**Background**

Small heating, water and oil stations need to isolate pipe sections from a control room. Their hand-operated valves are far apart, and an operator may need an hour to shut them all. The product is a flanged wedge gate valve with an electric actuator. It runs fully open or fully shut and doesn't regulate flow.

**Goals**

- Shut off water, light oil and saturated steam, up to 16 bar and 150 °C, in either flow direction.
- Open or shut in at most 150 s against full pressure.
- Leave a clear passage of at least 70 mm when open.
- Show its position at the valve, and signal both end positions to the control room.
- Without power, let one person work it with nothing fetched from a store, pushing with no more than 100 N.
- Cost no more than 450 euros to make, complete.

**Constraints**

- Volume: 2,000 a year.
- Pipe connection: GOST 33259, DN80 PN16, with four 18 mm holes on 160 mm. Face to face 210 ± 2 mm.
- Tests: shell at 24 bar, seats at 17.6 bar.
- Valve and actuator must each be replaceable by stock units. The valve top is OST type A: four M12 on 104 mm, 70 mm spigot. The actuator base is ISO 5211 F10: four M10 on 102 mm, 70 mm spigot, 22 mm square drive.
- Supply: 220 V, 50 Hz, single phase. The control cabinet holds the fuse and the open/shut switch.
- Duty: up to ten strokes a day.
- Site: outdoors and in pits that flood, so the actuator is IP67. The valve is mounted with its stem upright.
- Height: at most 700 mm above the pipe's centre line.
- Mass: at most 50 kg, for a lift by two people.

## Design

**What the gate has to push against**

The seat's mean diameter is 87 mm, so 16 bar presses a disc with 5,945 mm² × 1.6 MPa = 9.5 kN. With a friction of 0.3, sliding it takes about 2.9 kN. Pressure on the end of a 20 mm stem adds 0.5 kN. I allow 1.5 kN for packing, which makes about 5 kN.

On a Tr20 × 4 thread with a friction of 0.15, each kilonewton needs about 2.06 N m, so running takes 10 N m. Wedging the gate tight and breaking it loose need much more. I rate the drive at 50 N m, which gives 50 / 2.06 = 24 kN on the stem. That figure sizes the valve's load path.

**Two discs instead of one wedge**

A one-piece wedge has fewer parts, but both its faces must match the body's seats in angle. An error of 0.1° leaves 0.16 mm open across the 92 mm seat. Parallel discs avoid the angle, but rely on line pressure to seal and so are weak at low pressure.

I use two separate discs in a wedge-shaped carrier, with seats leaning 5° a side. A domed thrust piece between the discs lets each rock until it lies flat. At 24 kN on the stem and a friction of 0.2, each seat gets 24.3 / (2 × (0.087 + 0.2)) = 42 kN. Over the 1,367 mm² seat face that is 31 MPa. The domes carry 42 kN on 264 mm², or 160 MPa, so discs and thrust piece are hardened 420 stainless.

A rubber-faced gate would be cheaper. EPDM swells in oil and NBR hardens in steam at 150 °C, so the seats are metal: lapped 304 rings, welded into the body.

**A body that can be welded and cast**

Cast iron is cheaper than steel, but is hard to weld, and both the seats and the bearing cup are welded on. Body and bonnet are therefore sand-cast steel, which suits 2,000 a year and the cored chest. The walls are 9 mm. The chest's broad sides are curved to a radius of 141 mm, so at 24 bar their membrane stress is 2.4 × 141 / 9 = 38 MPa. Bending at the corners comes on top. It must be worked out before release, and the shell test must prove it.

Six M12 bolts hold the bonnet. The gasket lies within 97 × 158 mm, so 16 bar lifts the bonnet with at most 24.5 kN, and the closing stem adds 24 kN. That is 8.1 kN a bolt, or 96 MPa. The preload that keeps the gasket tight is still to be worked out. The 2 mm aramid gasket lies in a recess, where pressure can't push it out.

**Where the stem goes when it rises**

A non-rising stem would save height, but puts its thread in the steam and dirt. I let the stem rise and turn a brass nut between two thrust bearings. The stem's weakest section is the 15.3 mm relief under the thread: 131 MPa of thrust and 71 MPa of torsion combine to 180 MPa, against about 420 MPa allowed for 420 stainless at 30 HRC.

The F10 actuator has a square drive, so the stem can't pass through it. When open, the stem stands 66 mm above the valve's top flange. An 83 mm high ductile-iron adapter makes that room and joins the two bolt circles, which differ by only 2 mm. Inside it a hollow steel coupling carries the torque from the square to the nut's dogs, and the stem rises into it with 5.5 mm to spare.

**Gearing within the height**

Single-phase supply and ten strokes a day suit a short-duty 120 W capacitor motor. The top cover ends 602 mm above the pipe's centre line, so an upright motor on it, 102 mm long, would reach 704 mm, over the limit. The motor therefore lies beside a worm drive, joined to it by spur gears at one end.

The ratio is 64/18 × 38 = 135. From 1,350 rpm that gives 10 rpm. The 88 mm stroke takes 22 turns of the 4 mm thread, or 132 s. The motor's 0.85 N m gives 0.85 × 135 × 0.5 = 57 N m if half the power gets through, which a test must confirm.

The worm wheel is aluminium bronze with plain helical teeth, since the hob only feeds through. It is run in on the polished worm to spread the contact. The spur gears are 42CrMo4. Two long axles also dowel the gear plate to the housing, because the last mesh joins a gear on the plate to one on the worm.

The middle spur gear has a 6 mm hexagon socket. The key for it is stowed on the housing. The socket turns with the motor, at 1,350 × 18/52 = 467 rpm, so a key in it when power returns could break a hand. A switch must cut the motor's supply while the socket's plug is off. Where it sits, and how it and its wires stay dry, is to be worked out.

**Stopping at both ends**

Switches on the stem would sit in the weather. Inside the actuator, two counter stages of 88/17 turn the 22 turns into 296° of a camshaft. It works two microswitches and carries the dial under the window.

A torque switch would sense the seating load directly, but needs a sprung, sliding worm. The cost aim decides against it. The closing cam trips 1° after the discs touch, which is 0.3 mm of stem travel.

**Keeping water out and weight down**

The housing and covers are die-cast A380. Iron would weigh 2.7 times as much, and the two-person lift leaves little room for that. Dies also give the many bosses and the 3 to 4 mm walls directly, and leave mainly joints, bores and threads to machine. The walls need draft and even thickness. Nitrile gaskets are squeezed from 1 to 0.8 mm between milled faces, and shaft seals close the output and the outside of the hand drive's hub. A hexagon right through the hub would let water past that seal to the gears, so the socket is blind and 7 mm deep. Its drilled hole goes 9 mm into the 12.5 mm of hub beyond the bush's bore. That leaves 3.5 mm of steel, or 1.6 mm under the drill's point.

**What is bought**

Bearings, seals, graphite packing, swing bolts, motor, capacitor, switches, terminal strip, cable gland, key and fasteners are stock items.

**Putting it together**

1. Weld and lap the seats. Lock the discs into the carrier on the stem, and lower the gate into the body.
2. Lay the gasket, and lower the bonnet over the stem with its welded cup, packing and gland in place.
3. Fit the stem nut, its bearings and the retainer, then pressure-test the valve.
4. In the housing, the worm goes in before the wheel, as its bearings can't pass the wheel. Then come output seal, deck, switches, terminal box, motor and gears.
5. Mount the coupling, and the actuator with its adapter. Set the closing cam with the gate wedged by the key, and close the cover.

**Check against the brief**

- Pipe flanges, valve top and actuator base: met, to the given sizes. The fit of the coupling's dogs in a stock valve is to be tested. Face to face: met, 210 mm.
- Clear passage: met, about 78 mm against 70 mm. The motor stops 1 mm short of full stroke, and play in the T-slot and at the hubs lets the discs hang about 1 mm lower, so their edges stay 1.8 mm inside the bore.
- Stroke time: 132 s of the 150 s allowed, by calculation. Running against 16 bar needs 5 kN of the 24 kN available, but breaking the wedged gate loose needs more. Whether the motor starts against that isn't shown; its starting torque must be worked out, then tested.
- Shell and seat tests, both flow directions: to be tested.
- 150 °C: seats and packing suit it. The gasket's rating in steam must be had from its maker. Water shut in between the discs could burst the body as it heats; the model needs a relief for it. The actuator's base is 435 mm above the pipe axis; its temperature is to be tested.
- Position dial: met, with its marks under a 36 mm window. End signals: given only while the open or shut command stays switched on, since the signal takes its live from it. The buyer must be asked whether it does; if not, the signals need their own switches and live, as each switch has one common contact for motor and signal.
- Hand force: met by calculation. 50 N m takes 50 / (38 × 64/52 × 0.5) = 2.1 N m at the key, or about 20 N of the 100 N allowed, near the end of its 128 mm arm. A full stroke takes 22 × 38 × 64/52 = 1,029 turns of the key, which is slow.
- Supply: met, by a 220 V single-phase motor whose 1,350 rpm is a 50 Hz speed. Ten strokes a day: to be tested. IP67: to be tested; the hand drive's hub is closed inside by at least 1.6 mm of steel.
- Height: met, 610 mm against 700 mm.
- Mass: about 44 kg by estimate against 50 kg, to be weighed. That is heavy for this bore.
- Cost: not costed, so the 450 euros isn't shown; a costing is due before release. Sand castings, the plain-hobbed wheel and the missing torque switch serve it.

The missing torque switch leaves a hazard open. An obstruction stalls the motor until its thermal cut-out opens, at about twice the rated 50 N m. The load path must be worked out for that, or the motor's torque limited. Nothing limits a hard push on the key, and full hand force at the seat can overload the drive. At 100 N it gives five times the rated torque and 5 × 180 = 900 MPa in the stem, which could break a valve full of steam. A slipping clutch between socket and gear must prevent that; its setting is to be worked out, and it adds cost. The model still lacks this clutch and the switch at the socket's plug, so safe work by hand is not met. The wheel's flanks also depend on proper running-in, whose load and time are to be worked out.

design.py (build123d, millimetres) builds the pieces and their assembly, and ends with product, the parts list, where each made piece names the folder of its shop programs. Part 1 of 3:

FILE: design.py
"""Flanged two-disc wedge gate valve DN80 PN16 with a 220 V, 50 N m multi-turn actuator."""
from math import acos, atan, atan2, copysign, cos, degrees, pi, radians, sin, tan

from build123d import *


# Body; flanges to GOST 33259, DN80 PN16
BORE, FACE_X, FLANGE_D, FLANGE_T, RAISED_D, RAISED_T = 80, 105, 195, 16.5, 133, 3
FLANGE_PCD, FLANGE_HOLE, NECK_D, WALL = 160, 18, 107, 9
CHEST_X, CHEST_Y, CHEST_ARC, CHEST_CORNER = 47.5, 78, 141, 16
OVAL_X, OVAL_Y, OVAL_ARC, OVAL_CORNER = 72.5, 107, 85, 55
OVAL_UNDER, NUT_FACE, BODY_TOP = 105, 107.5, 122.5
BONNET_BOLTS = [(60, 42), (0, 93), (-60, 42), (-60, -42), (0, -93), (60, -42)]
BOLT_HOLE, BACK_FACE_D, BACK_FACE_OUT = 14, 80, 29
PLATE_ARC, PLATE_H, PLATE_T, PLATE_Z, PLATE_PIN = 64, 14, 0.8, 114.5, 29
DRAFT, DEEP_DRAFT, EDGE_BREAK = 1.1, 0.6, 0.5
# Gate
SEAT_X, SEAT_ANGLE, SEAT_D, SEAT_L, SEAT_PROUD = 27, 5, 94, 12, 5
DISC_D, DISC_T, HUB_D, HUB_END, EAR_D, EAR_W, EAR_FROM = 96, 14, 33.4, 24.5, 41, 25, 20
GUIDE_W, GUIDE_Y, CHEEK, LIP_T, CARRIER_BORE, EAR_ROOM, CARRIER_RISE = 10, 56, 12.6, 5, 34, 10, 2.1
CARRIER_FOOT, CARRIER_TOP, TEE_FLOOR, DISC_PIN_X, DISC_PIN_L = -34, 48, 25.4, 3.5, 16
THRUST_D, THRUST_L, THRUST_DOME = 20, 17, 12.5
# Stem, ISO 2904 Tr20 x 4 left hand
STEM_D, STEM_L, LEAD, STROKE, OVERTRAVEL, PLAIN_TO, THREAD_FROM = 20, 303, 4, 88, 1, 170, 180
HEAD_D, HEAD_H, HEAD_FLATS, STEM_NECK = 28, 10, 24, 16
CREST_D, ROOT_D, RELIEF_D, ROOT_W, NUT_BORE, FLANK = 19.8, 15.5, 15.3, 1.45, 16, 15
# Bonnet, from the root of its spigot
LAND_OUT, LAND_H, BOLT_FACE, SPOT_D, BACK_SEAT, STEM_HOLE = 4, 6, 23.5, 24, 22, 21
GASKET_T, RECESS, RECESS_OUT, TONGUE_OUT = 2, 4, 1.2, 1  # the spigot is as high as the recess is deep
ROOM_H, BOX_D, BOX_FLOOR, PACKING_H, PACKINGS = 15.5, 32, 40, 5, 5
WINDOW_W, WINDOW_FOOT, WINDOW_TOP, YOKE_TOP, LEG_X, LEG_Y, RIB_Y = 62, 74, 146, 157, 21, 40, 48
SWING_X, SWING_Z, SWING_PIN, LUG_Y, LUG_R, EYE_T = 36.5, 59, 10, 18, 12, 14
GLAND_L, GLAND_W, GLAND_T, GLAND_NOSE, GLAND_BORE = 97, 38, 13, 24, 20.5
# Bearing cup, from the yoke's top; drive flange OST type A
CUP_D, CUP_H, DRIVE_D, DRIVE_T, DRIVE_PCD, SPIGOT_D, SPIGOT_H = 85, 71, 133, 25, 104, 70, 3
CUP_FLOOR, NUT_FOOT, CUP_STEP, RETAINER_D, RETAINER_H, RETAINER_PCD = 19, 5, 51, 68, 13, 58
NUT_D, NUT_L, NUT_THREAD, COLLAR_H, DOG_W, DOG_H, SEAL_GROOVE = 35, 77, 40, 10, 12, 9, 55
# Adapter; its top is ISO 5211 F10
ADAPTER_H, FOOT_D, FOOT_T, TOP_D, TOP_T, TUBE_D, TUBE_BORE, F10_PCD = 83, 131, 16, 126, 15, 60, 42, 102
COUPLING_D, COUPLING_L, SQUARE, SQUARE_L = 40, 74.5, 22, 21
# Actuator, from the output axis at the height of the worm
BASE, BASE_X, HALF_H, HALF_W, END_X, NOSE_X, RIM_H, SKIN = -65, 69, 55, 57, -108, 138, 5, 4
NOSE_TIP, NOSE = NOSE_X + 0.4, [(NOSE_X, 30), (127, 45), (88, 54)]
GEAR_CASE = [*NOSE, (65, 54), (44, 44), (-75, 44), (-90, 30)]
GEAR_CROWN = [(125, 20), (93, 47), (66, 47), (44, 38), (-61, 38), (-85, 18)]
GEAR_PANEL = [(107, 11), (87, 25), (-54, 25), (-75, 11)]
GEAR_SCREWS = [(125, 39.5), (10, 38), (-72, 38), (-72, -38), (10, -38), (125, -39.5)]
BAND_H, CROWN_H, GEAR_SEAT, PLUG_D, PLUG_H, PLUG_HOLE, PLUG_SKIRT = 14, 24, 9, 47, 10, 22, 5.5
PLUG_WALL, HAND_SEAL, HAND_SEAL_Z = 3, (15, 26, 7), 10.5
SLOTS, SLOT_PITCH, SLOT_W, SLOT_DEPTH, SLOT_FROM, MID_RIB, BARREL_BORE = 6, 12, 8, 5.5, 73, 8, 84
COVER_X, COVER_H, COVER_SEAT, WINDOW_BOSS = 68, 46, 10, 2
COVER_SCREWS = [(x, y) for x in (63, -34, -103) for y in (52, -52)]
BEZEL_D, BEZEL_H, BEZEL_PCD, BEZEL_SEAT, SIGHT_D, PANE_D, PANE_T = 55, 6, 47, 2, 36, 41, 3
TBOX_W, TBOX_H, TBOX_L, TBOX_Z, TBOX_DRAFT, LID_H, LID_SEAT, ENTRY_Z = 104, 119, 30, 5, 0.7, 11, 6, -17
LID_SCREWS = [(u, v) for u in (46, -46) for v in (53.5, -53.5)]
RUBBER_T, JOINT = 1, 0.8  # cover gaskets, free and squeezed
STUD_X, STUD_Z, STUD_PAD, STUD_TAP, KEY_Z, KEY_AF = 21.5, -17, 8, 12, 9, 6
HOLDER_W, HOLDER_H, CURL_L, CURL_R, CURL_ARC, WING_H, HOLDER_T = 79, 39, 102, 3.6, 300, 8, 0.8
CATCH_L, CATCH_W, CATCH_Y, CATCH_ANGLE, SLIT = 12, 3, -2.2, 6, 0.6  # spring tongue behind the key
RATING_LABEL, WARNING_LABEL, BOX_LABEL, FILM_T = (63, 35), (26, 61), (42, 20), 0.2
# Drive train
MOTOR_X, HAND_X, WORM_X, MOTOR_D, MOTOR_L, MOTOR_PCD, MOTOR_PILOT, AXLE_D = 88, 28, -50, 80, 102, 60, 28, 8
AXLE_SEAT, AXLE_NOSE, SHIM_T, LEAD_WAY, CHANNEL_TOP, GROMMET_HOLE, GROMMET_Z, GROMMET_WALL = 7, 6, 0.5, (55, 39), 36, 12, 38.8, 3
SPUR_M, SPUR_W, SPUR_LASH, PINION_Z, IDLER_Z, HAND_Z, FINAL_Z = 1, 10, 0.08, 18, 25, 52, 64
WORM_M, WORM_PD, WORM_L, WORM_ROOT_W, WHEEL_Z, WHEEL_W, WHEEL_HUB, WHEEL_LASH = 2, 24, 38, 1.5, 38, 16, 28, 0.15
WORM_FRONT, WORM_REAR, WORM_END, WORM_KEY_Y = -44, 46.8, 76, 65
OUTPUT_FOOT, OUTPUT_SEAT, OUTPUT_SEAL, WHEEL_BORE, DECK_Z, DECK_T = -61, -50, (38, 62, 7), 25, 43, 4
B6008, B6004, B6201, B51107, BUSH = (40, 68, 15), (20, 42, 12), (12, 32, 10), (35, 52, 12), (8, 12, 10)
TIGHT, SNUG = 0.01, 0.02  # press fits: oversize of shafts, undersize of bores
PLATE_SCREWS = [(38, 33), (-22, 33), (-78, 25), (-78, -25), (-22, -33), (38, -33)]
DECK_SCREWS, DECK_DOWELS, DOWEL_PLAY = [(56, 26), (-71, 36), (-71, -8), (56, -26)], [(56, -37), (-71, 6)], 1
# Counter and switches
COUNT_M, COUNT_PINION, COUNT_WHEEL, COUNT_T, COUNT_LASH, SPINDLE_D, SLEEVE_D = 0.6, 17, 88, 3, 0.12, 6, 10
SLEEVE_Z, SLEEVE_L, CAM_R, LOBE_R, LOBE_DWELL, LOBE_RAMP, CAM_HUB = 53, 33, 20, 22.7, 8, 15, 6
TRIP, SEATING = 3.4, 1  # degrees of cam: a switch trips before the lobe's top reaches its roller; the drive wedges the discs after they touch
SWITCH_X, SWITCH_Z, SWITCH_T, SWITCH_HOLES, INSULATOR_T = -36, 61.5, 6.4, 9.5, 0.5
LEVER_HINGE, LEVER_SLOPE, LEVER_PRESSED, LEVER_TRAVEL, ROLLER_AT, ROLLER_D = (-8.6, 7.6), 12.5, 9.1, 10.5, (16, 3.4), 4.8
CAPACITOR_AT, DECK_EARTH, TIES = (-45, -25), (-58, 1), [(20, 39), (-58, 26)]
TBOX_SCREWS, WIRE_WAY, WIRE_WAY_D = [(u, v) for u in (36, -36) for v in (40, -50)], (0, 27), 24
STRIP_V, STRIP_SCREWS, EARTH_AT, STRIP_BOSS, POLE_PITCH = -14, 32, (-34, 28), 12, 8
THREADS = {2: (0.4, 1.6), 2.5: (0.45, 2.05), 3: (0.5, 2.5), 4: (0.7, 3.3), 5: (0.8, 4.2), 8: (1.25, 6.8), 10: (1.5, 8.5), 12: (1.75, 10.2)}  # pitch, tap drill

# Heights above the floor, and other sizes that follow
PIPE_Z = FLANGE_D / 2
FLANGE_BACK = FACE_X - RAISED_T - FLANGE_T - 1  # the drafted back, at the bolt holes
BONNET_Z = PIPE_Z + BODY_TOP + GASKET_T
CUP_Z = BONNET_Z + YOKE_TOP
ADAPTER_Z = CUP_Z + CUP_H
ACTUATOR_Z = ADAPTER_Z + ADAPTER_H - BASE
CARRIER_Z = PIPE_Z + STROKE + CARRIER_RISE
STEM_Z, NUT_Z = CARRIER_Z + TEE_FLOOR, CUP_Z + NUT_FOOT
COLLAR_Z = CUP_FLOOR - NUT_FOOT + B51107[2]
GEARS_Y = HALF_W + RIM_H + SHIM_T
LAY_X = COUNT_M * (COUNT_PINION + COUNT_WHEEL) / 2
HELIX = degrees(atan(WORM_M / WORM_PD))
WHEEL_LEAD = pi * WORM_M * WHEEL_Z / tan(radians(HELIX))
BALL_DEPTH = (SEAT_X + THRUST_DOME - THRUST_L / 2) / cos(radians(SEAT_ANGLE))  # of the centre that a disc rocks about
COVER_MID, COVER_L = (COVER_X + END_X) / 2, COVER_X - END_X

CUT, KEEP = Mode.SUBTRACT, Mode.INTERSECT
UP, DOWN = (Align.CENTER, Align.CENTER, Align.MIN), (Align.CENTER, Align.CENTER, Align.MAX)
REAR = Plane((0, 0, 0), (1, 0, 0), (0, 1, 0))
END = Plane((END_X, 0, TBOX_Z), (0, -1, 0), (-1, 0, 0))
PORTS = [Plane((0, 0, 0), (0, s, 0), (s, 0, 0)) for s in (1, -1)]
SEATS = [Plane(port.location * Pos(0, 0, SEAT_X) * Rot(SEAT_ANGLE, 0, 0)) for port in PORTS]
CHEEKS = [Plane(port.location * Rot(SEAT_ANGLE, 0, 0)).offset(CHEEK) for port in PORTS]


def polar(r, angle):
    return r * cos(radians(angle)), r * sin(radians(angle))


def bolt_circle(d, n=4, first=45):
    return [polar(d / 2, first + 360 * k / n) for k in range(n)]


def mirrored(half):
    return [*half, *[(u, -v) for u, v in reversed(half)]]


def level(z, way=1):
    return Plane((0, 0, z), (1, 0, 0), (0, 0, way))


def spin(profile, plane=Plane.XY, mode=Mode.ADD):
    """Revolves (radius, height) corners about the plane's normal; a third number rounds that corner."""
    with BuildSketch(Plane(plane.location * Plane.XZ.location)) as section:
        Polygon(*[p[:2] for p in profile], align=None)
        for r, z, radius in (p for p in profile if len(p) == 3):
            fillet(section.vertices().sort_by_distance((r, z, 0))[0], radius)
    revolve(section.sketch, Axis(plane.origin, plane.z_dir), mode=mode)


def turned(outside, inside=None):
    """A round piece from its outside and its bore, both listed upward."""
    with BuildPart() as piece:
        spin(outside + (inside or [(0, outside[0][1]), (0, outside[-1][1])])[::-1])
    return piece.part


def holes(plane, places, d, depth):
    with Locations(plane), Locations(*places):
        Cylinder(d / 2, depth, align=DOWN, mode=CUT)


def tapped(plane, places, d, depth):
    pitch, drill = THREADS[d]
    holes(plane, places, d, depth)
    holes(plane, places, drill, depth + 2 * pitch)


def bosses(plane, places, d, height, mode=Mode.ADD):
    """Drafted round bosses, d across at their tips."""
    with Locations(plane), Locations(*places):
        Cone(d / 2 + height * tan(radians(DRAFT if height < 50 else DEEP_DRAFT)), d / 2, height, align=UP, mode=mode)


def toothed(module, teeth, backlash):
    """Outline of a 20 degree involute gear, a tooth on +X."""
    pitch, step = module * teeth / 2, 360 / teeth
    base, root, tip = pitch * cos(radians(20)), pitch - 1.25 * module, pitch + module

    def involute(r):
        return tan(acos(base / r)) - acos(base / r)

    def flank(r, side, turn=0):
        return polar(r, turn + side * degrees((pi * module / 2 - backlash) / (2 * pitch) + involute(pitch) - involute(max(r, base))))

    start = max(base, root)
    with BuildLine() as tooth:
        for side in (-1, 1):
            Spline(*[flank(start + (tip - start) * share, side) for share in (0, 0.15, 0.5, 1)])
            if root < base:
                Line(flank(root, side), flank(base, side))
        RadiusArc(flank(tip, -1), flank(tip, 1), -tip)
        RadiusArc(flank(root, 1), flank(root, -1, step), -root)
    return Face(Wire([edge.rotate(Axis.Z, k * step) for k in range(teeth) for edge in tooth.edges()]))


def thread_groove(root, crest, width, flank, lead, first, turns, left=False):
    """Cuts a helical groove about Z that begins on +X at the height first."""
    mouth = width / 2 + abs(crest - root) * tan(radians(flank))
    with BuildPart() as one_turn:
        with BuildLine():
            Helix(lead, lead, root, lefthand=left)
        with BuildSketch(Plane.XZ):
            Polygon(*mirrored([(crest, mouth), (root, width / 2)]), align=None)
        sweep(is_frenet=True)
    for k in range(turns):
        add(Pos(0, 0, first + k * lead) * one_turn.part, mode=CUT)


def keyseat(radius, z, key):
    """DIN 6885 seat in a shaft along Z, open to +X."""
    width, _, length, depth, _ = key
    with BuildSketch(Plane.YZ.offset(radius - depth)) as seat:
        with Locations((0, z)):
            SlotOverall(length, width, rotation=90)
    extrude(seat.sketch, depth, mode=CUT)


def keyway(radius, key):
    Box(radius + key[4], key[0], 100, align=(Align.MIN, Align.CENTER, Align.CENTER), mode=CUT)


WORM_KEY, WHEEL_KEY = (4, 4, 10, 2.5, 1.8), (8, 7, 25, 4, 3.3)  # width, height, length, depth in shaft and in hub


# ---- Valve

def chest_outline(grow=0):
    with BuildSketch() as outline:
        Rectangle(4 * CHEST_X, 2 * (CHEST_Y + grow))
        for side in (1, -1):
            with Locations(Location((side * (CHEST_ARC - CHEST_X), 0), 90)):
                Circle(CHEST_ARC + grow, mode=KEEP)
        fillet(outline.vertices(), CHEST_CORNER + grow)
    return outline.sketch


def oval_outline():
    with BuildSketch() as outline:
        SlotOverall(2 * OVAL_Y, 2 * OVAL_ARC, rotation=90)
        far = OVAL_X / tan(radians(DRAFT))
        Polygon((OVAL_X, 0), (0, far), (-OVAL_X, 0), (0, -far), align=None, mode=KEEP)
        fillet(outline.vertices(), OVAL_CORNER)
    return outline.sketch


def chest(grow, top):
    with BuildPart() as room:
        extrude(chest_outline(grow), top)
        revolve(chest_outline(grow).face().split(Plane.XZ), Axis.X, 180)
    return room.part


def drafted(outline, low, high):
    """A flange whose faces lean together on both sides of the parting at X = 0, where it reaches from low to high."""
    with BuildPart() as flange:
        extrude(Pos(0, 0, low) * outline, high - low)
        for side in (1, -1):
            for z, way in ((low, 1), (high, -1)):
                split(bisect_by=Plane((0, 0, z), z_dir=(side * tan(radians(DRAFT)), 0, way)))
    return flange.part


def circle(d):
    with BuildSketch() as outline:
        Circle(d / 2)
    return outline.sketch.rotate(Axis.Z, 90)


def pipe_flange(stock):
    face = FACE_X - RAISED_T
    with BuildPart() as flange:
        extrude(Pos(0, 0, face) * circle(FLANGE_D), -FLANGE_T - 6)
        split(bisect_by=Plane((0, 0, face - FLANGE_T - 2), z_dir=(-tan(radians(DRAFT)), 0, 1)))
        fillet(flange.edges().filter_by(GeomType.ELLIPSE), 2)
        extrude(Pos(0, 0, face) * circle(NECK_D), -FLANGE_T - 14)
        fillet(flange.edges(Select.NEW), 6)
        split(bisect_by=Plane.YZ)
        mirror(about=Plane.YZ)
        if stock:
            add([drafted(circle(FLANGE_D), face - 4, face + stock + 1.5), drafted(circle(RAISED_D + 2 * RAISED_T), face - 4, FACE_X + stock + 1)])
        else:
            spin([(0, face), *RAISED_FACE])
    return flange.part


def body_outside(stock=0):
    with BuildPart() as body:
        add(chest(0, BODY_TOP))
        Cylinder(NECK_D / 2, 2 * (FACE_X - RAISED_T - FLANGE_T - 14), rotation=(0, 90, 0))
        fillet([e for e in body.edges(Select.NEW) if abs(e.center().X) < CHEST_X + 1], 8)
        add(drafted(Rot(0, 0, 90) * oval_outline(), OVAL_UNDER, BODY_TOP + stock + 2.1), rotation=(0, 0, 90))
        fillet(body.edges(Select.NEW).filter_by_position(Axis.Z, OVAL_UNDER - 1, NUT_FACE), 3)
        with Locations(*PORTS):
            add(pipe_flange(stock))
    return body.part


RAISED_FACE = [(RAISED_D / 2 + RAISED_T, FACE_X - RAISED_T), (RAISED_D / 2, FACE_X), (0, FACE_X)]
BACK_FACES = [(x + copysign(BACK_FACE_OUT, x), y) if x else (x, y + copysign(BACK_FACE_OUT, y)) for x, y in BONNET_BOLTS]
PLATE_PINS = [Plane(Pos(0, OVAL_Y - OVAL_ARC, PLATE_Z) * Rot(0, 0, a) * REAR.offset(OVAL_ARC).location) for a in (PLATE_PIN, -PLATE_PIN)]


def waterway(past=1):
    """The room inside the body, between its seat bosses and gate guides"""
    with BuildPart() as room:
        add(chest(-WALL, BODY_TOP + past))
        with Locations(*[seat.offset(SEAT_PROUD) for seat in SEATS]):
            Cylinder(SEAT_D / 2 + 5, 30, align=UP, mode=CUT)
        with GridLocations(1, 2 * GUIDE_Y + 20, 1, 2):
            Box(GUIDE_W, 20, 2 * (BODY_TOP - RECESS - 2), mode=CUT)
        Cylinder(BORE / 2, 2 * (FACE_X + past), rotation=(0, 90, 0))
    return room.part


def make_body():
    oval = Pos(0, 0, NUT_FACE) * oval_outline().wire()
    with BuildPart() as body:
        add(body_outside())
        split(bisect_by=level(BODY_TOP, -1))
        add(waterway(), mode=CUT)
        for port, seat in zip(PORTS, SEATS):
            holes(port.offset(FACE_X), bolt_circle(FLANGE_PCD), FLANGE_HOLE, 25)
            with Locations(port.offset(FLANGE_BACK)), Locations(*bolt_circle(FLANGE_PCD)):
                Cone(FLANGE_HOLE / 2 + 2 * EDGE_BREAK, FLANGE_HOLE / 2, 2 * EDGE_BREAK, mode=CUT)
            holes(seat.offset(SEAT_L), [(0, 0)], SEAT_D, SEAT_L)
        extrude(Pos(0, 0, BODY_TOP) * chest_outline(RECESS_OUT), -RECESS, mode=CUT)
        holes(level(BODY_TOP), BONNET_BOLTS, BOLT_HOLE, BODY_TOP - NUT_FACE)
        holes(level(NUT_FACE), BACK_FACES, BACK_FACE_D, 6)
        for place in PLATE_PINS:
            holes(place, [(0, 0)], 2, 6)
        ends = [e for e in body.edges().filter_by(GeomType.CIRCLE) if abs(e.center().X) > FACE_X - RAISED_T - 1]
        rims_and_mouths = [e for e in ends if round(2 * e.radius) in (FLANGE_D, BORE, FLANGE_HOLE)]
        nut_faces = [e for e in body.edges().filter_by(Plane.XY) if oval.distance_to(e @ 0.5) < 0.01]
        chamfer([*rims_and_mouths, *nut_faces, *body.faces().sort_by(Axis.Z)[-1].edges()], EDGE_BREAK)
    return body.part


SEAT_OUT = [(SEAT_D / 2 - 1, 0), (SEAT_D / 2 - 0.05, 1), (SEAT_D / 2 - 0.05, SEAT_L - 0.5), (SEAT_D / 2 - 0.5, SEAT_L)]
SEAT_IN = [(BORE / 2 + 1, 0), (BORE / 2, 1), (BORE / 2, SEAT_L)]


def make_seat_ring():
    return turned(SEAT_OUT, SEAT_IN)


DISC_EARS = [(EAR_D / 2 - 0.5, -HUB_END), (EAR_D / 2, 0.5 - HUB_END)]
DISC_RIM = [(DISC_D / 2 - 1, -DISC_T), (DISC_D / 2, 1 - DISC_T), (DISC_D / 2, -1), (DISC_D / 2 - 1, 0)]
DISC_DISH = [(BORE / 2 - 1, 0), (BORE / 2 - 5, -1.5), (0, -1.5)]
CUP_RELIEF, NOTCH_D, EAR_NOTCHES = (8, -18), 6, [(0, 20), (0, -20)]  # the relief's diameter and floor


def make_disc():
    """Two ears lock behind the carrier's lip with a quarter turn, and a ball cup takes the thrust piece."""
    with BuildPart() as disc:
        spin([(0, -HUB_END), *DISC_EARS, (EAR_D / 2, -EAR_FROM), (HUB_D / 2, -EAR_FROM), (HUB_D / 2, -DISC_T), *DISC_RIM, *DISC_DISH])
        with Locations((0, 0, -BALL_DEPTH)):
            Sphere(THRUST_DOME, mode=CUT)
        holes(level(CUP_RELIEF[1]), [(0, 0)], CUP_RELIEF[0], HUB_END)
        with BuildSketch(level(-EAR_FROM)):
            with GridLocations(EAR_W + 10, 1, 2, 1):
                Rectangle(10, EAR_D)
            with Locations(*EAR_NOTCHES):
                Circle(NOTCH_D / 2)
        extrude(amount=EAR_FROM - HUB_END, mode=CUT)
    return disc.part


def make_thrust_piece():
    with BuildPart() as piece:
        Cylinder(THRUST_D / 2, THRUST_L + 1)
        for side in (1, -1):
            with Locations((0, 0, side * (THRUST_DOME - THRUST_L / 2))):
                Sphere(THRUST_DOME, mode=KEEP)
    return piece.part


def carrier_casting(stock=0):
    half = [(CARRIER_TOP, 23), (26, 28), (26, GUIDE_Y + 8), (-12, GUIDE_Y + 8), (-12, 38), (CARRIER_FOOT, 16)]
    with BuildPart() as carrier:
        with BuildSketch(Plane.ZY):
            Polygon(*mirrored(half), align=None)
            fillet(vertices(), 4)
        extrude(amount=2 * CHEEK, taper=2)
        split(bisect_by=CHEEKS[1].offset(stock), keep=Keep.BOTTOM)
        mirror(about=Plane.YZ)
    return carrier.part


EAR_WAY, GROOVE_ROOT = (EAR_D + 2, EAR_W + 1, 5), GUIDE_Y - 2


def make_carrier():
    with BuildPart() as carrier:
        add(carrier_casting())
        for cheek in CHEEKS:
            holes(cheek, [(0, 0)], CARRIER_BORE, LIP_T)
            holes(cheek.offset(-LIP_T), [(0, 0)], EAR_D + 1, EAR_ROOM)
            with BuildSketch(cheek):
                RectangleRounded(*EAR_WAY)
            extrude(amount=-LIP_T, mode=CUT)
        with Locations((0, 0, TEE_FLOOR)):
            Box(4 * CHEEK, HEAD_FLATS + 0.5, HEAD_H + 0.5, align=UP, mode=CUT)
            Box(4 * CHEEK, STEM_NECK + 1, CARRIER_TOP, align=UP, mode=CUT)
        with GridLocations(1, 2 * GROOVE_ROOT + 20, 1, 2):
            Box(GUIDE_W + 2, 20, 100, mode=CUT)
        holes(level(0), [(DISC_PIN_X, 0), (-DISC_PIN_X, 0)], 4, -CARRIER_FOOT)  # the pins only keep the discs from turning
    return carrier.part


STEM_HEAD = [(HEAD_D / 2 - 1, 0), (HEAD_D / 2, 1), (HEAD_D / 2, HEAD_H), (STEM_NECK / 2, HEAD_H), (STEM_NECK / 2, 23), (HEAD_D / 2, 23)]
STEM_SHANK = [(HEAD_D / 2, 28), (STEM_D / 2, 32), (STEM_D / 2, PLAIN_TO), (RELIEF_D / 2, PLAIN_TO + 4)]
STEM_SCREW = [(CREST_D / 2, THREAD_FROM), (CREST_D / 2, STEM_L - 2.5), (CREST_D / 2 - 2.5, STEM_L)]


def make_stem():
    """The thread's crests clear the packing, and a cone leads it onto the ground shank."""
    with BuildPart() as stem:
        add(turned([*STEM_HEAD, *STEM_SHANK, (RELIEF_D / 2, THREAD_FROM), *STEM_SCREW]), rotation=(0, 0, 30))
        thread_groove(ROOT_D / 2, STEM_D / 2 + 0.3, ROOT_W, FLANK, LEAD, THREAD_FROM - 2, 32, left=True)
        with GridLocations(1, HEAD_FLATS + 10, 1, 2):
            Box(HEAD_D, 10, HEAD_H, align=UP, mode=CUT)
    return stem.part


def make_bonnet_gasket():
    with BuildPart() as gasket:
        with BuildSketch():
            add(chest_outline(TONGUE_OUT))
            add(chest_outline(1 - WALL), mode=CUT)
        extrude(amount=GASKET_T)
    return gasket.part


def bonnet_outside():
    slope = tan(radians(DRAFT))
    with BuildPart() as bonnet:
        with BuildSketch(Plane.YZ):  # yoke legs
            Polygon(*[(y, z) for z, y in mirrored([(YOKE_TOP, LEG_Y), (WINDOW_FOOT - 8, LEG_Y), (WINDOW_FOOT - 22, 16)])[::-1]], align=None)
            fillet(vertices(), 10)
        extrude(amount=LEG_X, taper=3)
        fillet(bonnet.faces().sort_by(Axis.X)[-1].edges(), 3)
        with BuildPart() as rib:
            with BuildSketch(Plane.YZ):
                with Locations((0, (YOKE_TOP + LAND_H) / 2)):
                    RectangleRounded(2 * RIB_Y, YOKE_TOP - LAND_H - 2, 14)
            extrude(amount=5, taper=5)
            fillet(rib.faces().sort_by(Axis.X)[-1].edges(), 4)
        with BuildPart():  # forks of the swing bolts
            with BuildSketch(Plane.XZ):
                Polygon((0, 20), (14, 20), (SWING_X + LUG_R, SWING_Z - 5), (SWING_X + LUG_R, SWING_Z + LUG_R + 1), (0, WINDOW_FOOT - 0.5), align=None)
                fillet(vertices().group_by(Axis.X)[-1], LUG_R)
            extrude(amount=LUG_Y + 1, both=True)
            for side in (1, -1):
                split(bisect_by=Plane((SWING_X, side * LUG_Y, 0), z_dir=(-slope, -side, 0)))
        mirror(about=Plane.YZ)
        spin([(0, LAND_H), (58, LAND_H), (58, BOLT_FACE - 1), (29, BOLT_FACE + 12, 8), (29, WINDOW_FOOT + 2), (0, WINDOW_FOOT + 2)])
        spin([(0, WINDOW_TOP - 2), (29, WINDOW_TOP - 2), (29, YOKE_TOP), (0, YOKE_TOP)])
        with BuildPart():  # flange
            add(drafted(oval_outline(), LAND_H - 1.5, BOLT_FACE + 1.7))
            fillet([e for e in edges() if e.center().Z > BOLT_FACE and abs(e.center().X) > 1], 2)
        extrude(chest_outline(LAND_OUT), LAND_H)
        for port in PORTS:
            with BuildSketch(port):  # window
                with Locations((0, (WINDOW_FOOT + WINDOW_TOP) / 2)):
                    RectangleRounded(WINDOW_W, WINDOW_TOP - WINDOW_FOOT, 4)
            extrude(amount=30, taper=-DRAFT, mode=CUT)
            with BuildSketch(port.offset(SWING_X - 11)):  # room for the eye
                with Locations((0, SWING_Z + 1)):
                    Rectangle(EYE_T + 1, 40)
            extrude(amount=30, taper=-2, mode=CUT)
    return bonnet.part


def bonnet_room(past=RECESS):
    """Room for the raised gate"""
    with BuildPart() as room:
        with BuildSketch(level(-past)):
            add(chest_outline(-WALL))
            RectangleRounded(2 * CHEST_X, 100, 30, mode=KEEP)
        extrude(amount=past + ROOM_H)
    return room.part


def make_bonnet():
    with BuildPart() as bonnet:
        add(bonnet_outside())
        extrude(chest_outline(TONGUE_OUT), -RECESS)
        add(bonnet_room(), mode=CUT)
        spin([(0, 0), (BOX_D / 2, 0), (BOX_D / 2, BACK_SEAT), (STEM_HOLE / 2 + 1.5, BACK_SEAT), (STEM_HOLE / 2, BACK_SEAT + 1.5),
              (STEM_HOLE / 2, BOX_FLOOR), (BOX_D / 2, BOX_FLOOR), (BOX_D / 2, YOKE_TOP), (0, YOKE_TOP)], mode=CUT)
        holes(level(BOLT_FACE), BONNET_BOLTS, BOLT_HOLE, BOLT_FACE)
        holes(level(BOLT_FACE + 3), BONNET_BOLTS, SPOT_D, 3)
        holes(Plane.XZ.offset(LUG_Y + 1), [(SWING_X, SWING_Z), (-SWING_X, SWING_Z)], SWING_PIN, 2 * LUG_Y + 2)
    return bonnet.part


def gland_flange(stock=0):
    with BuildPart() as flange:
        with BuildSketch(level(GLAND_T + stock, -1)):
            RectangleRounded(GLAND_L, GLAND_W, 4)
        extrude(amount=GLAND_T + stock, taper=2)
    return flange.part


def make_gland():
    with BuildPart() as gland:
        add(gland_flange())
        Cylinder(BOX_D / 2 - 0.15, GLAND_NOSE, align=DOWN)
        holes(level(GLAND_T), [(0, 0)], GLAND_BORE, GLAND_T + GLAND_NOSE)
        holes(level(GLAND_T), [(SWING_X, 0), (-SWING_X, 0)], BOLT_HOLE, GLAND_T)
    return gland.part


CUP_OUT = [(BOX_D / 2 - 0.6, -4), (BOX_D / 2 - 0.05, -3.5), (BOX_D / 2 - 0.05, 0), (CUP_D / 2 - 10, 0), (CUP_D / 2, 8), (CUP_D / 2, CUP_H - DRIVE_T, 4),
           (DRIVE_D / 2 - 3, CUP_H - DRIVE_T), (DRIVE_D / 2, CUP_H - DRIVE_T + 3), (DRIVE_D / 2, CUP_H - 1), (DRIVE_D / 2 - 1, CUP_H)]
CUP_IN = [(11, -4), (11, NUT_FOOT - 1), (NUT_D / 2, NUT_FOOT - 1), (NUT_D / 2, CUP_FLOOR), (B51107[1] / 2 + 0.5, CUP_FLOOR), (B51107[1] / 2 + 0.5, CUP_STEP),
          (RETAINER_D / 2, CUP_STEP), (RETAINER_D / 2, CUP_H - SPIGOT_H - 1), (SPIGOT_D / 2, CUP_H - SPIGOT_H - 1), (SPIGOT_D / 2, CUP_H)]


def make_bearing_cup():
    with BuildPart() as cup:
        add(turned(CUP_OUT, CUP_IN))
        holes(level(CUP_STEP + 4.15), [(0, 0)], RETAINER_D + 0.6, 4.15)  # thread relief
        holes(level(CUP_H), bolt_circle(DRIVE_PCD), 12, DRIVE_T + 1)
    return cup.part


NUT_RUN, NUT_SEAT, COLLAR_TOP = NUT_D / 2 - 0.05, (NUT_D + TIGHT) / 2, COLLAR_Z + COLLAR_H
NUT_OUT = [(NUT_D / 2 - 1, 0), (NUT_RUN, 1), (NUT_RUN, COLLAR_Z - 6), (NUT_SEAT, COLLAR_Z - 5), (NUT_SEAT, COLLAR_Z), (24, COLLAR_Z),
           (24, COLLAR_TOP), (NUT_SEAT, COLLAR_TOP), (NUT_SEAT, COLLAR_TOP + 5), (NUT_RUN, COLLAR_TOP + 6), (NUT_RUN, NUT_L - 1), (NUT_D / 2 - 1, NUT_L)]
NUT_IN = [(11, 0), (NUT_BORE / 2, 5), (NUT_BORE / 2, NUT_THREAD), (11, NUT_THREAD + 3), (11, NUT_L)]
NUT_GROOVE_FROM = (STEM_Z + THREAD_FROM - NUT_Z) % LEAD - LEAD
NUT_SEAL = (31.7, SEAL_GROOVE - 1.5, 3)  # root diameter, first flank, width


def make_stem_nut():
    with BuildPart() as nut:
        add(turned(NUT_OUT, NUT_IN), rotation=(0, 0, 30))
        thread_groove(STEM_D / 2 + 0.25, NUT_BORE / 2 - 0.3, ROOT_W, FLANK, LEAD, NUT_GROOVE_FROM, 12, left=True)
        add(Pos(0, 0, NUT_SEAL[1]) * ring(NUT_SEAL[0], NUT_D, NUT_SEAL[2]), mode=CUT)
        with Locations((0, 0, NUT_L)):
            Box(2 * NUT_D, DOG_W, DOG_H + 0.5, align=DOWN, mode=CUT)
    return nut.part


def sleeve(bore, outside, height, edge=0.5):
    """Outside and bore of a ring with broken edges."""
    return ([(outside / 2 - edge, 0), (outside / 2, edge), (outside / 2, height - edge), (outside / 2 - edge, height)],
            [(bore / 2 + edge, 0), (bore / 2, edge), (bore / 2, height)])


RETAINER = sleeve(NUT_D, RETAINER_D, RETAINER_H, 1.2)


def make_retainer():
    with BuildPart() as retainer:
        add(turned(*RETAINER))
        holes(level(RETAINER_H), bolt_circle(RETAINER_PCD - 6, 2, 90), 6, 6)  # for a pin spanner
        holes(level(RETAINER_H), [(RETAINER_PCD / 2, 0)], 4, RETAINER_H)
    return retainer.part


def make_name_plate():
    with BuildPart() as plate:
        with BuildSketch(Plane.XZ.rotated((0, 0, 90 - PLATE_ARC / 2))):
            with Locations((OVAL_ARC + PLATE_T / 2, 0)):
                Rectangle(PLATE_T, PLATE_H)
        revolve(revolution_arc=PLATE_ARC)
        for angle in (PLATE_PIN, -PLATE_PIN):
            holes(REAR.rotated((0, 0, angle)).offset(OVAL_ARC + 1), [(0, 0)], 2.4, 2)
    return plate.part


# ---- Adapter

ADAPTER_OUT = [(SPIGOT_D / 2 - 0.6, -SPIGOT_H), (SPIGOT_D / 2 - 0.05, 0.5 - SPIGOT_H), (SPIGOT_D / 2 - 0.05, 0), (FOOT_D / 2 - 1, 0), (FOOT_D / 2, 1),
               (FOOT_D / 2, FOOT_T, 1), (TUBE_D / 2, FOOT_T, 5), (TUBE_D / 2, ADAPTER_H - TOP_T, 5), (TOP_D / 2, ADAPTER_H - TOP_T, 1),
               (TOP_D / 2, ADAPTER_H - 1), (TOP_D / 2 - 1, ADAPTER_H), (SPIGOT_D / 2 - 0.05, ADAPTER_H),
               (SPIGOT_D / 2 - 0.05, ADAPTER_H + SPIGOT_H - 0.5), (SPIGOT_D / 2 - 0.6, ADAPTER_H + SPIGOT_H)]


def make_adapter():
    with BuildPart() as adapter:
        add(turned(ADAPTER_OUT))
        Hole(TUBE_BORE / 2)
        holes(level(FOOT_T), bolt_circle(DRIVE_PCD), BOLT_HOLE, FOOT_T)
        holes(level(ADAPTER_H), bolt_circle(F10_PCD), 11, TOP_T)
    return adapter.part


COUPLING_OUT = [(COUPLING_D / 2 - 1, -DOG_H), (COUPLING_D / 2, 1 - DOG_H), (COUPLING_D / 2, COUPLING_L - 1), (COUPLING_D / 2 - 1, COUPLING_L),
                (14, COUPLING_L), (14, COUPLING_L + SQUARE_L - 2), (12, COUPLING_L + SQUARE_L)]
COUPLING_BORE = (STEM_D + 3, COUPLING_L - 14)  # diameter, height of its roof


def make_coupling():
    with BuildPart() as coupling:
        add(turned(COUPLING_OUT))
        holes(level(COUPLING_BORE[1]), [(0, 0)], COUPLING_BORE[0], COUPLING_L)
        with GridLocations(1, DOG_W - 0.2 + 20, 1, 2):
            Box(COUPLING_D, 20, DOG_H, align=DOWN, mode=CUT)
        with BuildSketch(level(COUPLING_L)):
            Circle(COUPLING_D / 2)
            Rectangle(SQUARE - 0.1, SQUARE - 0.1, mode=CUT)
        extrude(amount=SQUARE_L, mode=CUT)
    return coupling.part


# ---- Actuator case

def polygon(half, corner=3):
    with BuildSketch() as outline:
        Polygon(*mirrored(half), align=None)
        fillet(outline.vertices(), corner)
    return outline.sketch


def oblong(length, width, x=0):
    with BuildSketch() as outline:
        with Locations((x, 0)):
            RectangleRounded(length, width, 3)
    return outline.sketch


def gear_room(wall, boss):
    """What lies inside the gear case's wall and screw bosses."""
    with BuildSketch() as room:
        Polygon(*mirrored(GEAR_CASE), align=None)
        offset(amount=-wall, kind=Kind.INTERSECTION)
        with Locations(*GEAR_SCREWS):
            Circle(boss, mode=CUT)
        fillet(room.vertices(), 1)
    return room.sketch


def notches(length, screws, reach, x):
    """Bays that open from each screw to the nearest edge or corner."""
    with BuildSketch() as bays:
        for u, v in screws:
            corner = 10 * round((u - x) / length * 2)
            with Locations((u + corner, v + copysign(10, v))):
                RectangleRounded(2 * (reach + abs(corner)), 2 * (reach + 10), reach - 1.5)
    return bays.sketch


def box_room(length, width, screws, boss, x=0):
    with BuildSketch() as room:
        with Locations((x, 0)):
            Rectangle(length - 2 * SKIN, width - 2 * SKIN)
        add(notches(length, screws, boss, x), mode=CUT)
        fillet([v for v in room.vertices() if max(abs(v.X - x) - length / 2, abs(v.Y) - width / 2) > -SKIN - 0.1], 1.5)
    return room.sketch


def second_idler():
    near, far, span = SPUR_M * (HAND_Z + IDLER_Z) / 2, SPUR_M * (FINAL_Z + IDLER_Z) / 2, HAND_X - WORM_X
    u, v = polar(near, degrees(acos((near**2 + span**2 - far**2) / (2 * near * span))))
    return HAND_X - u, v


SHAFTS = [(MOTOR_X, 0), (MOTOR_X - SPUR_M * (PINION_Z + IDLER_Z) / 2, 0), (HAND_X, 0), second_idler(), (WORM_X, 0)]
STUDS = [(STUD_X, STUD_Z), (-STUD_X, STUD_Z)]


def nose_outline(inset):
    with BuildSketch() as outline:
        Polygon(*mirrored([*NOSE, (SLOT_FROM - 11.5, HALF_H + 2)]), align=None)
        offset(amount=-inset)
    return outline.sketch


def motor_outline(grow=0):
    with BuildSketch() as outline:
        add(nose_outline(SLOT_DEPTH + 1.5))
        with Locations((MOTOR_X, 0)):
            Circle(BARREL_BORE / 2)
            Polygon((0, CHANNEL_TOP), (0.7 - BARREL_BORE / 2, CHANNEL_TOP), (-BARREL_BORE / 2, 0), (-BARREL_BORE / 2, -38), (-19, -47), align=None)  # channel for the leads
        if grow:
            offset(amount=grow)
    return outline.sketch


def motor_room():
    with BuildPart() as room:
        with BuildSketch(Plane.XZ.offset(-HALF_W - RIM_H)):
            add(motor_outline())
            with Locations(*GEAR_SCREWS):
                Circle(4.5, mode=CUT)
        extrude(amount=2 * HALF_W + RIM_H - SKIN, taper=DEEP_DRAFT)
    return room.part


def worm_chamber(stock):
    """The room under the top cover, less its partition, pads and bosses"""
    top, floor, step, wall = HALF_H + stock, SKIN - HALF_H, SKIN - BASE_X, MOTOR_X - BARREL_BORE / 2 - SKIN
    with BuildPart() as chamber:
        with BuildSketch(level(top, -1)):
            with Locations((COVER_MID, 1.5)):
                RectangleRounded(COVER_L - 2 * SKIN, 2 * (HALF_W - SKIN) - 3, 2)
        extrude(amount=top - BASE - SKIN, taper=DEEP_DRAFT)
        with BuildSketch(Plane.XZ):
            add(motor_outline(SKIN))
            Polygon((wall - 0.7, BASE), (MOTOR_X, BASE), (MOTOR_X, 0), (wall, 0), align=None)
            Polygon((END_X, BASE), (step + 0.5, BASE), (step, floor), (-69, floor), (-70, DECK_Z - 2), (-72.5, DECK_Z - 2), (-73.5, floor), (END_X, floor), align=None)
        extrude(amount=HALF_W, both=True, mode=CUT)
        with BuildPart(mode=CUT):  # pads for the worm's bearings
            with BuildSketch(level(BASE)):
                with Locations(*[(WORM_X + 0.7, y) for y in (WORM_REAR + 10.2, WORM_FRONT - 9)]):
                    RectangleRounded(43, 19.5, 3)
            extrude(amount=20 - BASE, taper=DEEP_DRAFT)
            with BuildSketch(Plane.XZ):
                with Locations((WORM_X, BASE / 2)):
                    SlotCenterToCenter(-BASE, 44.5, rotation=90)
            extrude(amount=HALF_W, both=True, mode=KEEP)
        pads = [(x, STUD_PAD - HALF_W, z + 6, 16, 19.5) for x, z in STUDS] + [(END_X, u, HALF_H - SKIN, 18.4, 10.4) for u, _ in TBOX_SCREWS[::2]]
        for x, y, z, *size in [*pads, (bolt_circle(F10_PCD)[2][0], WORM_FRONT, BASE + 24, 12, 19.5)]:  # the last is a web to the nearest boss
            with BuildSketch(level(BASE)):
                with Locations((x, y)):
                    RectangleRounded(*size, 3)
            extrude(amount=z - BASE, taper=DEEP_DRAFT, mode=CUT)
        bosses(level(BASE), COVER_SCREWS, 8, top - BASE, CUT)
        bosses(level(BASE), DECK_SCREWS + DECK_DOWELS, 8, DECK_Z + stock - BASE, CUT)
        bosses(level(BASE), bolt_circle(F10_PCD), 15, 25, CUT)
        bosses(level(BASE), [(side * (STUD_X + 8), -40) for side in (1, -1)], 7, 24, CUT)  # webs from the studs' pads
        bosses(level(BASE), [(0, 0)], B6008[1] + 7, OUTPUT_SEAT + B6008[2] - BASE, CUT)
    return chamber.part


def housing_casting(stock=0):
    top = HALF_H + stock
    with BuildPart() as housing:
        with BuildSketch(Plane.XZ):
            Polygon((NOSE_TIP, 0), *NOSE, (SLOT_FROM, HALF_H), (SLOT_FROM - 1, top), (END_X, top), (END_X, -HALF_H), (-BASE_X - 0.3, -HALF_H),
                    (-BASE_X, BASE - stock), (BASE_X, BASE - stock), (BASE_X + 0.3, -HALF_H), (SLOT_FROM, -HALF_H), *mirrored(NOSE)[3:], align=None)
        extrude(amount=HALF_W, both=True)
        with BuildSketch(REAR.offset(HALF_W)):  # rim under the gear cover
            add(polygon(GEAR_CASE))
        extrude(amount=RIM_H, taper=2)
        with BuildSketch(Plane.XZ.offset(-HALF_W - RIM_H)):
            add(gear_room(SKIN, 6))
        extrude(amount=RIM_H, taper=2, mode=CUT)
        with BuildPart(mode=CUT):  # slots between the cooling fins
            for way in (1, -1):
                with BuildSketch(level(way * (HALF_H + 1), -way)):
                    with Locations((SLOT_FROM + 40, 0)), GridLocations(1, SLOT_PITCH, 1, SLOTS):
                        Rectangle(80, SLOT_W)
                extrude(amount=HALF_H + 1 - MID_RIB / 2, taper=DRAFT)
            extrude(Plane.XZ * nose_outline(SLOT_DEPTH), HALF_W, both=True, mode=CUT)
        with BuildPart(mode=CUT):  # pocket under the motor
            with BuildSketch(level(BASE - stock)):
                with Locations((BASE_X - 13, 0)):
                    RectangleRounded(19, 2 * (HALF_W - SKIN), 3)
            extrude(amount=30, taper=2)
            extrude(Plane.XZ * motor_outline(SKIN), HALF_W, both=True, mode=CUT)
        with BuildSketch(level(BASE - stock)):  # pockets under the studs' pads
            with Locations(*[(x, STUD_PAD - HALF_W) for x, _ in STUDS]):
                RectangleRounded(10, 10, 2)
        extrude(amount=STUD_Z - 7 - BASE + stock, taper=DRAFT, mode=CUT)
        with BuildPart(mode=CUT):  # pockets under the worm's bearings
            for x, y, *size, top in ((2, WORM_FRONT - 6, 38, 8, -13.5), (20, WORM_FRONT - 6, 18, 7.6, -25), (0, WORM_REAR + 5.3, 34, 5.6, -39)):
                with BuildSketch(level(BASE - stock)):
                    with Locations((WORM_X + x, y)):
                        RectangleRounded(*size, 2)
                extrude(amount=top - BASE + stock, taper=DRAFT)
            holes(Plane.XZ.offset(HALF_W), [(WORM_X, 0)], B6201[1] + 2 * SKIN, HALF_W)
        bosses(level(-HALF_H), COVER_SCREWS[4:], 4.5, 30, CUT)  # thin the two tall corners from below
        add([worm_chamber(stock), motor_room()], mode=CUT)
    return housing.part


def make_housing():
    with BuildPart() as housing:
        add(housing_casting())
        holes(level(BASE, -1), [(0, 0)], SPIGOT_D, SPIGOT_H + 0.5)
        holes(level(0), [(0, 0)], OUTPUT_SEAL[1], -BASE)
        holes(level(0), [(0, 0)], B6008[1] - SNUG, -OUTPUT_SEAT)
        tapped(level(BASE, -1), bolt_circle(F10_PCD), 10, 18.5)
        tapped(level(HALF_H), COVER_SCREWS, 4, 10)
        tapped(level(DECK_Z), DECK_SCREWS, 4, 9.5)
        holes(level(DECK_Z), DECK_DOWELS, 4, 9)
        holes(level(DECK_Z), [LEAD_WAY], GROMMET_HOLE + 5, DECK_Z - GROMMET_Z)
        holes(level(DECK_Z), [LEAD_WAY], GROMMET_HOLE, 10)
        holes(REAR.offset(HALF_W), [(WORM_X, 0)], B6201[1], HALF_W - WORM_FRONT + B6201[2])  # H7: the outer rings slide in
        holes(REAR.offset(HALF_W), [(WORM_X, 0)], B6201[1] - 6, HALF_W - WORM_FRONT + B6201[2] + 0.5)
        holes(REAR.offset(HALF_W), SHAFTS[2:4], AXLE_SEAT, AXLE_NOSE + 1)
        holes(REAR.offset(HALF_W), SHAFTS[2:4], AXLE_SEAT - 0.2, 10)
        holes(REAR.offset(HALF_W), PLATE_SCREWS, 4, 10)
        tapped(REAR.offset(HALF_W + RIM_H), GEAR_SCREWS, 5, 8.3)
        tapped(Plane.XZ.offset(HALF_W), STUDS, 8, STUD_TAP)
        holes(END, TBOX_SCREWS, 4, 12)
        holes(END, [WIRE_WAY], WIRE_WAY_D, 8)
    return housing.part

def cap(length, width, height, screws, notch, seat, x=0):
    """A drafted cover with a notch over each screw."""
    with BuildPart() as cover:
        extrude(oblong(length, width, x), height, taper=DRAFT)
        fillet(cover.edges().group_by(Axis.Z)[-1], 1.5)
        with BuildPart(mode=CUT) as room:
            extrude(box_room(length, width, screws, notch + 2.5, x), height - 3)
            draft(room.faces().filter_by(Plane.XY, reverse=True), Plane.XY, DRAFT)
            fillet(room.edges().group_by(Axis.Z)[-1], 0.6)
        with BuildSketch(level(height, -1)):
            add(notches(length, screws, notch, x))
        extrude(amount=height - seat, taper=DRAFT, mode=CUT)
        bosses(level(seat, -1), screws, 4.5, seat, CUT)
    return cover.part


def top_cover_casting():
    top = COVER_H + WINDOW_BOSS
    with BuildPart() as cover:
        add(cap(COVER_L, 2 * HALF_W, COVER_H, COVER_SCREWS, 7.5, COVER_SEAT, COVER_MID))
        bosses(level(COVER_H), [(0, 0)], BEZEL_D + 1, WINDOW_BOSS)
        bosses(level(COVER_H - 3, -1), [(0, 0)], BEZEL_D - 1, 4)
        bosses(level(top, -1), [(0, 0)], PANE_D + 0.4, PANE_T + 1.5, CUT)
        bosses(level(top, -1), [(0, 0)], SIGHT_D - 2, 10, CUT)
        with BuildSketch(level(COVER_H - 7)):  # the dial's pointer, under the pane
            Polygon((0, -13), (-4, -20), (4, -20), align=None)
        extrude(amount=2.5, taper=2)
    return cover.part


def make_top_cover():
    with BuildPart() as cover:
        add(top_cover_casting())
        tapped(level(COVER_H + WINDOW_BOSS), bolt_circle(BEZEL_PCD, first=0), 2.5, 6.7)
    return cover.part


BEZEL = [(BEZEL_D / 2, 0), (BEZEL_D / 2, BEZEL_SEAT), (SIGHT_D / 2 + 3, BEZEL_H)], [(SIGHT_D / 2, 0), (SIGHT_D / 2, BEZEL_H - 1), (SIGHT_D / 2 + 1, BEZEL_H)]


def make_bezel():
    with BuildPart() as bezel:
        add(turned(*BEZEL))
        holes(level(BEZEL_H), bolt_circle(BEZEL_PCD, first=0), 2.9, BEZEL_H)
        holes(level(BEZEL_H), bolt_circle(BEZEL_PCD, first=0), 5, BEZEL_H - BEZEL_SEAT)
    return bezel.part


def make_pane():
    with BuildPart() as pane:
        Cylinder(PANE_D / 2, PANE_T, align=UP)
    return pane.part


def gear_cover_casting():
    inside, reach = CROWN_H - 3.5, CROWN_H - 3.5 - SPUR_W - 0.3
    with BuildPart() as cover:
        extrude(polygon(GEAR_CASE), BAND_H, taper=DRAFT)
        fillet(cover.edges().group_by(Axis.Z)[-1], 1.5)
        with BuildSketch(level(BAND_H)):
            Polygon(*mirrored(GEAR_CROWN), align=None)
        extrude(amount=CROWN_H - BAND_H, taper=35)
        with BuildSketch(level(CROWN_H)):  # sunk band round the panel
            Polygon(*mirrored(GEAR_PANEL), align=None)
            offset(amount=-6.5, mode=CUT)
            with Locations((HAND_X, 0)):
                Circle(PLUG_D / 2 - 1, mode=CUT)
        extrude(amount=-0.8, mode=CUT)
        with BuildPart(mode=CUT):  # room for the gears, and bosses that keep them on their pins
            extrude(gear_room(3.5, 9), BAND_H - 3, taper=DRAFT)
            with BuildSketch(level(BAND_H - 6.5)):
                Polygon(*mirrored(GEAR_CROWN), align=None)
            extrude(amount=inside - BAND_H + 6.5, taper=35)
            bosses(level(inside, -1), GEAR_SCREWS, 18.4, inside, CUT)
            bosses(level(inside, -1), [(HAND_X, 0)], HAND_SEAL[1] + 6, reach, CUT)
            bosses(level(inside, -1), [(u, -v) for u, v in SHAFTS[1::2]], 12, reach, CUT)
            bosses(level(0), SHAFTS[1::2], 6, inside)
        bosses(level(CROWN_H, -1), [(HAND_X, 0)], PLUG_HOLE, PLUG_WALL, CUT)
        bosses(level(0), [(HAND_X, 0)], PLUG_HOLE + 2, CROWN_H - PLUG_WALL, CUT)
        with BuildSketch(level(CROWN_H, -1)):
            for u, v in GEAR_SCREWS:
                with Locations(Location((u, v), degrees(atan2(v, (u - 10) / 4)))), Locations((6, 0)):
                    SlotCenterToCenter(12, 12.5)
        extrude(amount=CROWN_H - GEAR_SEAT, taper=DRAFT, mode=CUT)
        bosses(level(GEAR_SEAT, -1), GEAR_SCREWS, 5.5, GEAR_SEAT, CUT)
    return cover.part


def make_gear_cover():
    with BuildPart() as cover:
        add(gear_cover_casting())
        holes(level(0, -1), [(HAND_X, 0)], HAND_SEAL[1], HAND_SEAL_Z + HAND_SEAL[2])
    return cover.part


def make_plug():
    """A dust cap; its bead snaps in behind the cover's wall."""
    r = PLUG_HOLE / 2
    with BuildPart() as plug:
        spin([(0, 2), (r - 2.8, 2), (r - 2.4, -PLUG_SKIRT), (r - 0.5, -PLUG_SKIRT), (r + 0.7, -PLUG_WALL - 0.5), (r + 0.1, -PLUG_WALL), (r + 0.2, 0),
              (PLUG_D / 2, 0), (PLUG_D / 2 - 0.2, PLUG_H - 2), (PLUG_D / 2 - 2.5, PLUG_H), (0, PLUG_H)])
    return plug.part


ENTRY = Plane((TBOX_W / 2, ENTRY_Z - TBOX_Z, TBOX_L / 2), (0, 1, 0), (1, 0, 0))
STRIP_HOLES = [(side * STRIP_SCREWS / 2, STRIP_V) for side in (1, -1)]


def terminal_box_casting():
    with BuildPart() as box:
        with BuildSketch(level(TBOX_L, -1)):
            add(oblong(TBOX_W, TBOX_H))
        extrude(amount=TBOX_L, taper=TBOX_DRAFT)
        with BuildSketch(level(TBOX_L, -1)):
            add(box_room(TBOX_W, TBOX_H, LID_SCREWS, 5))
            with Locations((TBOX_W / 2, -ENTRY.origin.Y)):
                Rectangle(14, 28, mode=CUT)
        extrude(amount=TBOX_L - 3, taper=DRAFT, mode=CUT)
        bosses(level(0), [*STRIP_HOLES, EARTH_AT], 9, STRIP_BOSS)
        bosses(level(0), LID_SCREWS, 4, 15, CUT)  # thin the corners from behind
        holes(level(3), TBOX_SCREWS, 4.5, 3)
        holes(level(3), [WIRE_WAY], WIRE_WAY_D, 3)
    return box.part


def make_terminal_box():
    with BuildPart() as box:
        add(terminal_box_casting())
        tapped(level(TBOX_L), LID_SCREWS, 4, 10)
        tapped(level(STRIP_BOSS), STRIP_HOLES, 2.5, 6.5)
        tapped(level(STRIP_BOSS), [EARTH_AT], 4, 8.5)
        holes(ENTRY, [(0, 0)], 20, 9)  # M20 x 1.5
        holes(ENTRY, [(0, 0)], 26, 0.6)
    return box.part


def make_terminal_lid():
    return cap(TBOX_W, TBOX_H, LID_H, LID_SCREWS, 6, LID_SEAT)


def gasket(outline, room, screws, d):
    with BuildPart() as sheet:
        with BuildSketch():
            add(outline)
            add(room, mode=CUT)
            with Locations(*screws):
                Circle(d / 2, mode=CUT)
        extrude(amount=RUBBER_T)
    return sheet.part


def make_top_gasket():
    return gasket(oblong(COVER_L, 2 * HALF_W, COVER_MID), box_room(COVER_L, 2 * HALF_W, COVER_SCREWS, 5.5, COVER_MID), COVER_SCREWS, 4.5)


def make_gear_gasket():
    return gasket(polygon(GEAR_CASE), gear_room(SKIN, 6), GEAR_SCREWS, 5.5)


def make_lid_gasket():
    return gasket(oblong(TBOX_W, TBOX_H), box_room(TBOX_W, TBOX_H, LID_SCREWS, 5.5), LID_SCREWS, 4.5)


def make_box_gasket():
    """A narrow frame, with a tongue whose lip lines the wire way."""
    width, height = TBOX_W - 2, 2 * HALF_H - 2
    with BuildSketch() as room:
        with Locations((0, -TBOX_Z)):
            Rectangle(width - 2 * SKIN, height - 2 * SKIN)
        with Locations(*[(u, v + copysign(3, v)) for u, v in TBOX_SCREWS]):
            SlotCenterToCenter(6, 11, rotation=90, mode=CUT)
        with Locations(WIRE_WAY):
            with Locations((0, 3)):
                SlotCenterToCenter(6, WIRE_WAY_D + 5, rotation=90, mode=CUT)
            Circle(WIRE_WAY_D / 2 - 4)
    return gasket(Pos(0, -TBOX_Z) * oblong(width, height), room.sketch, TBOX_SCREWS, 4.5)


KEY_HOLE = Plane((7 - CURL_L / 2, 0, 2 * (CURL_R + HOLDER_T)))


def holder_plate():
    with BuildSketch() as plate:
        Rectangle(HOLDER_W, HOLDER_H, align=(Align.CENTER, Align.MAX))
        fillet(plate.vertices().group_by(Axis.Y)[0], 6)
        Rectangle(CURL_L, WING_H, align=(Align.CENTER, Align.MAX))
        fillet(plate.vertices().filter_by_position(Axis.Y, -WING_H - 1, 1 - WING_H), 2)
        with Locations(*[(x, z - KEY_Z) for x, z in STUDS]):
            Circle(4.5, mode=CUT)
        with Locations((-SLIT / 2, CATCH_Y)):
            Rectangle(CATCH_L + SLIT, CATCH_W + 2 * SLIT, mode=CUT)
    return plate.sketch
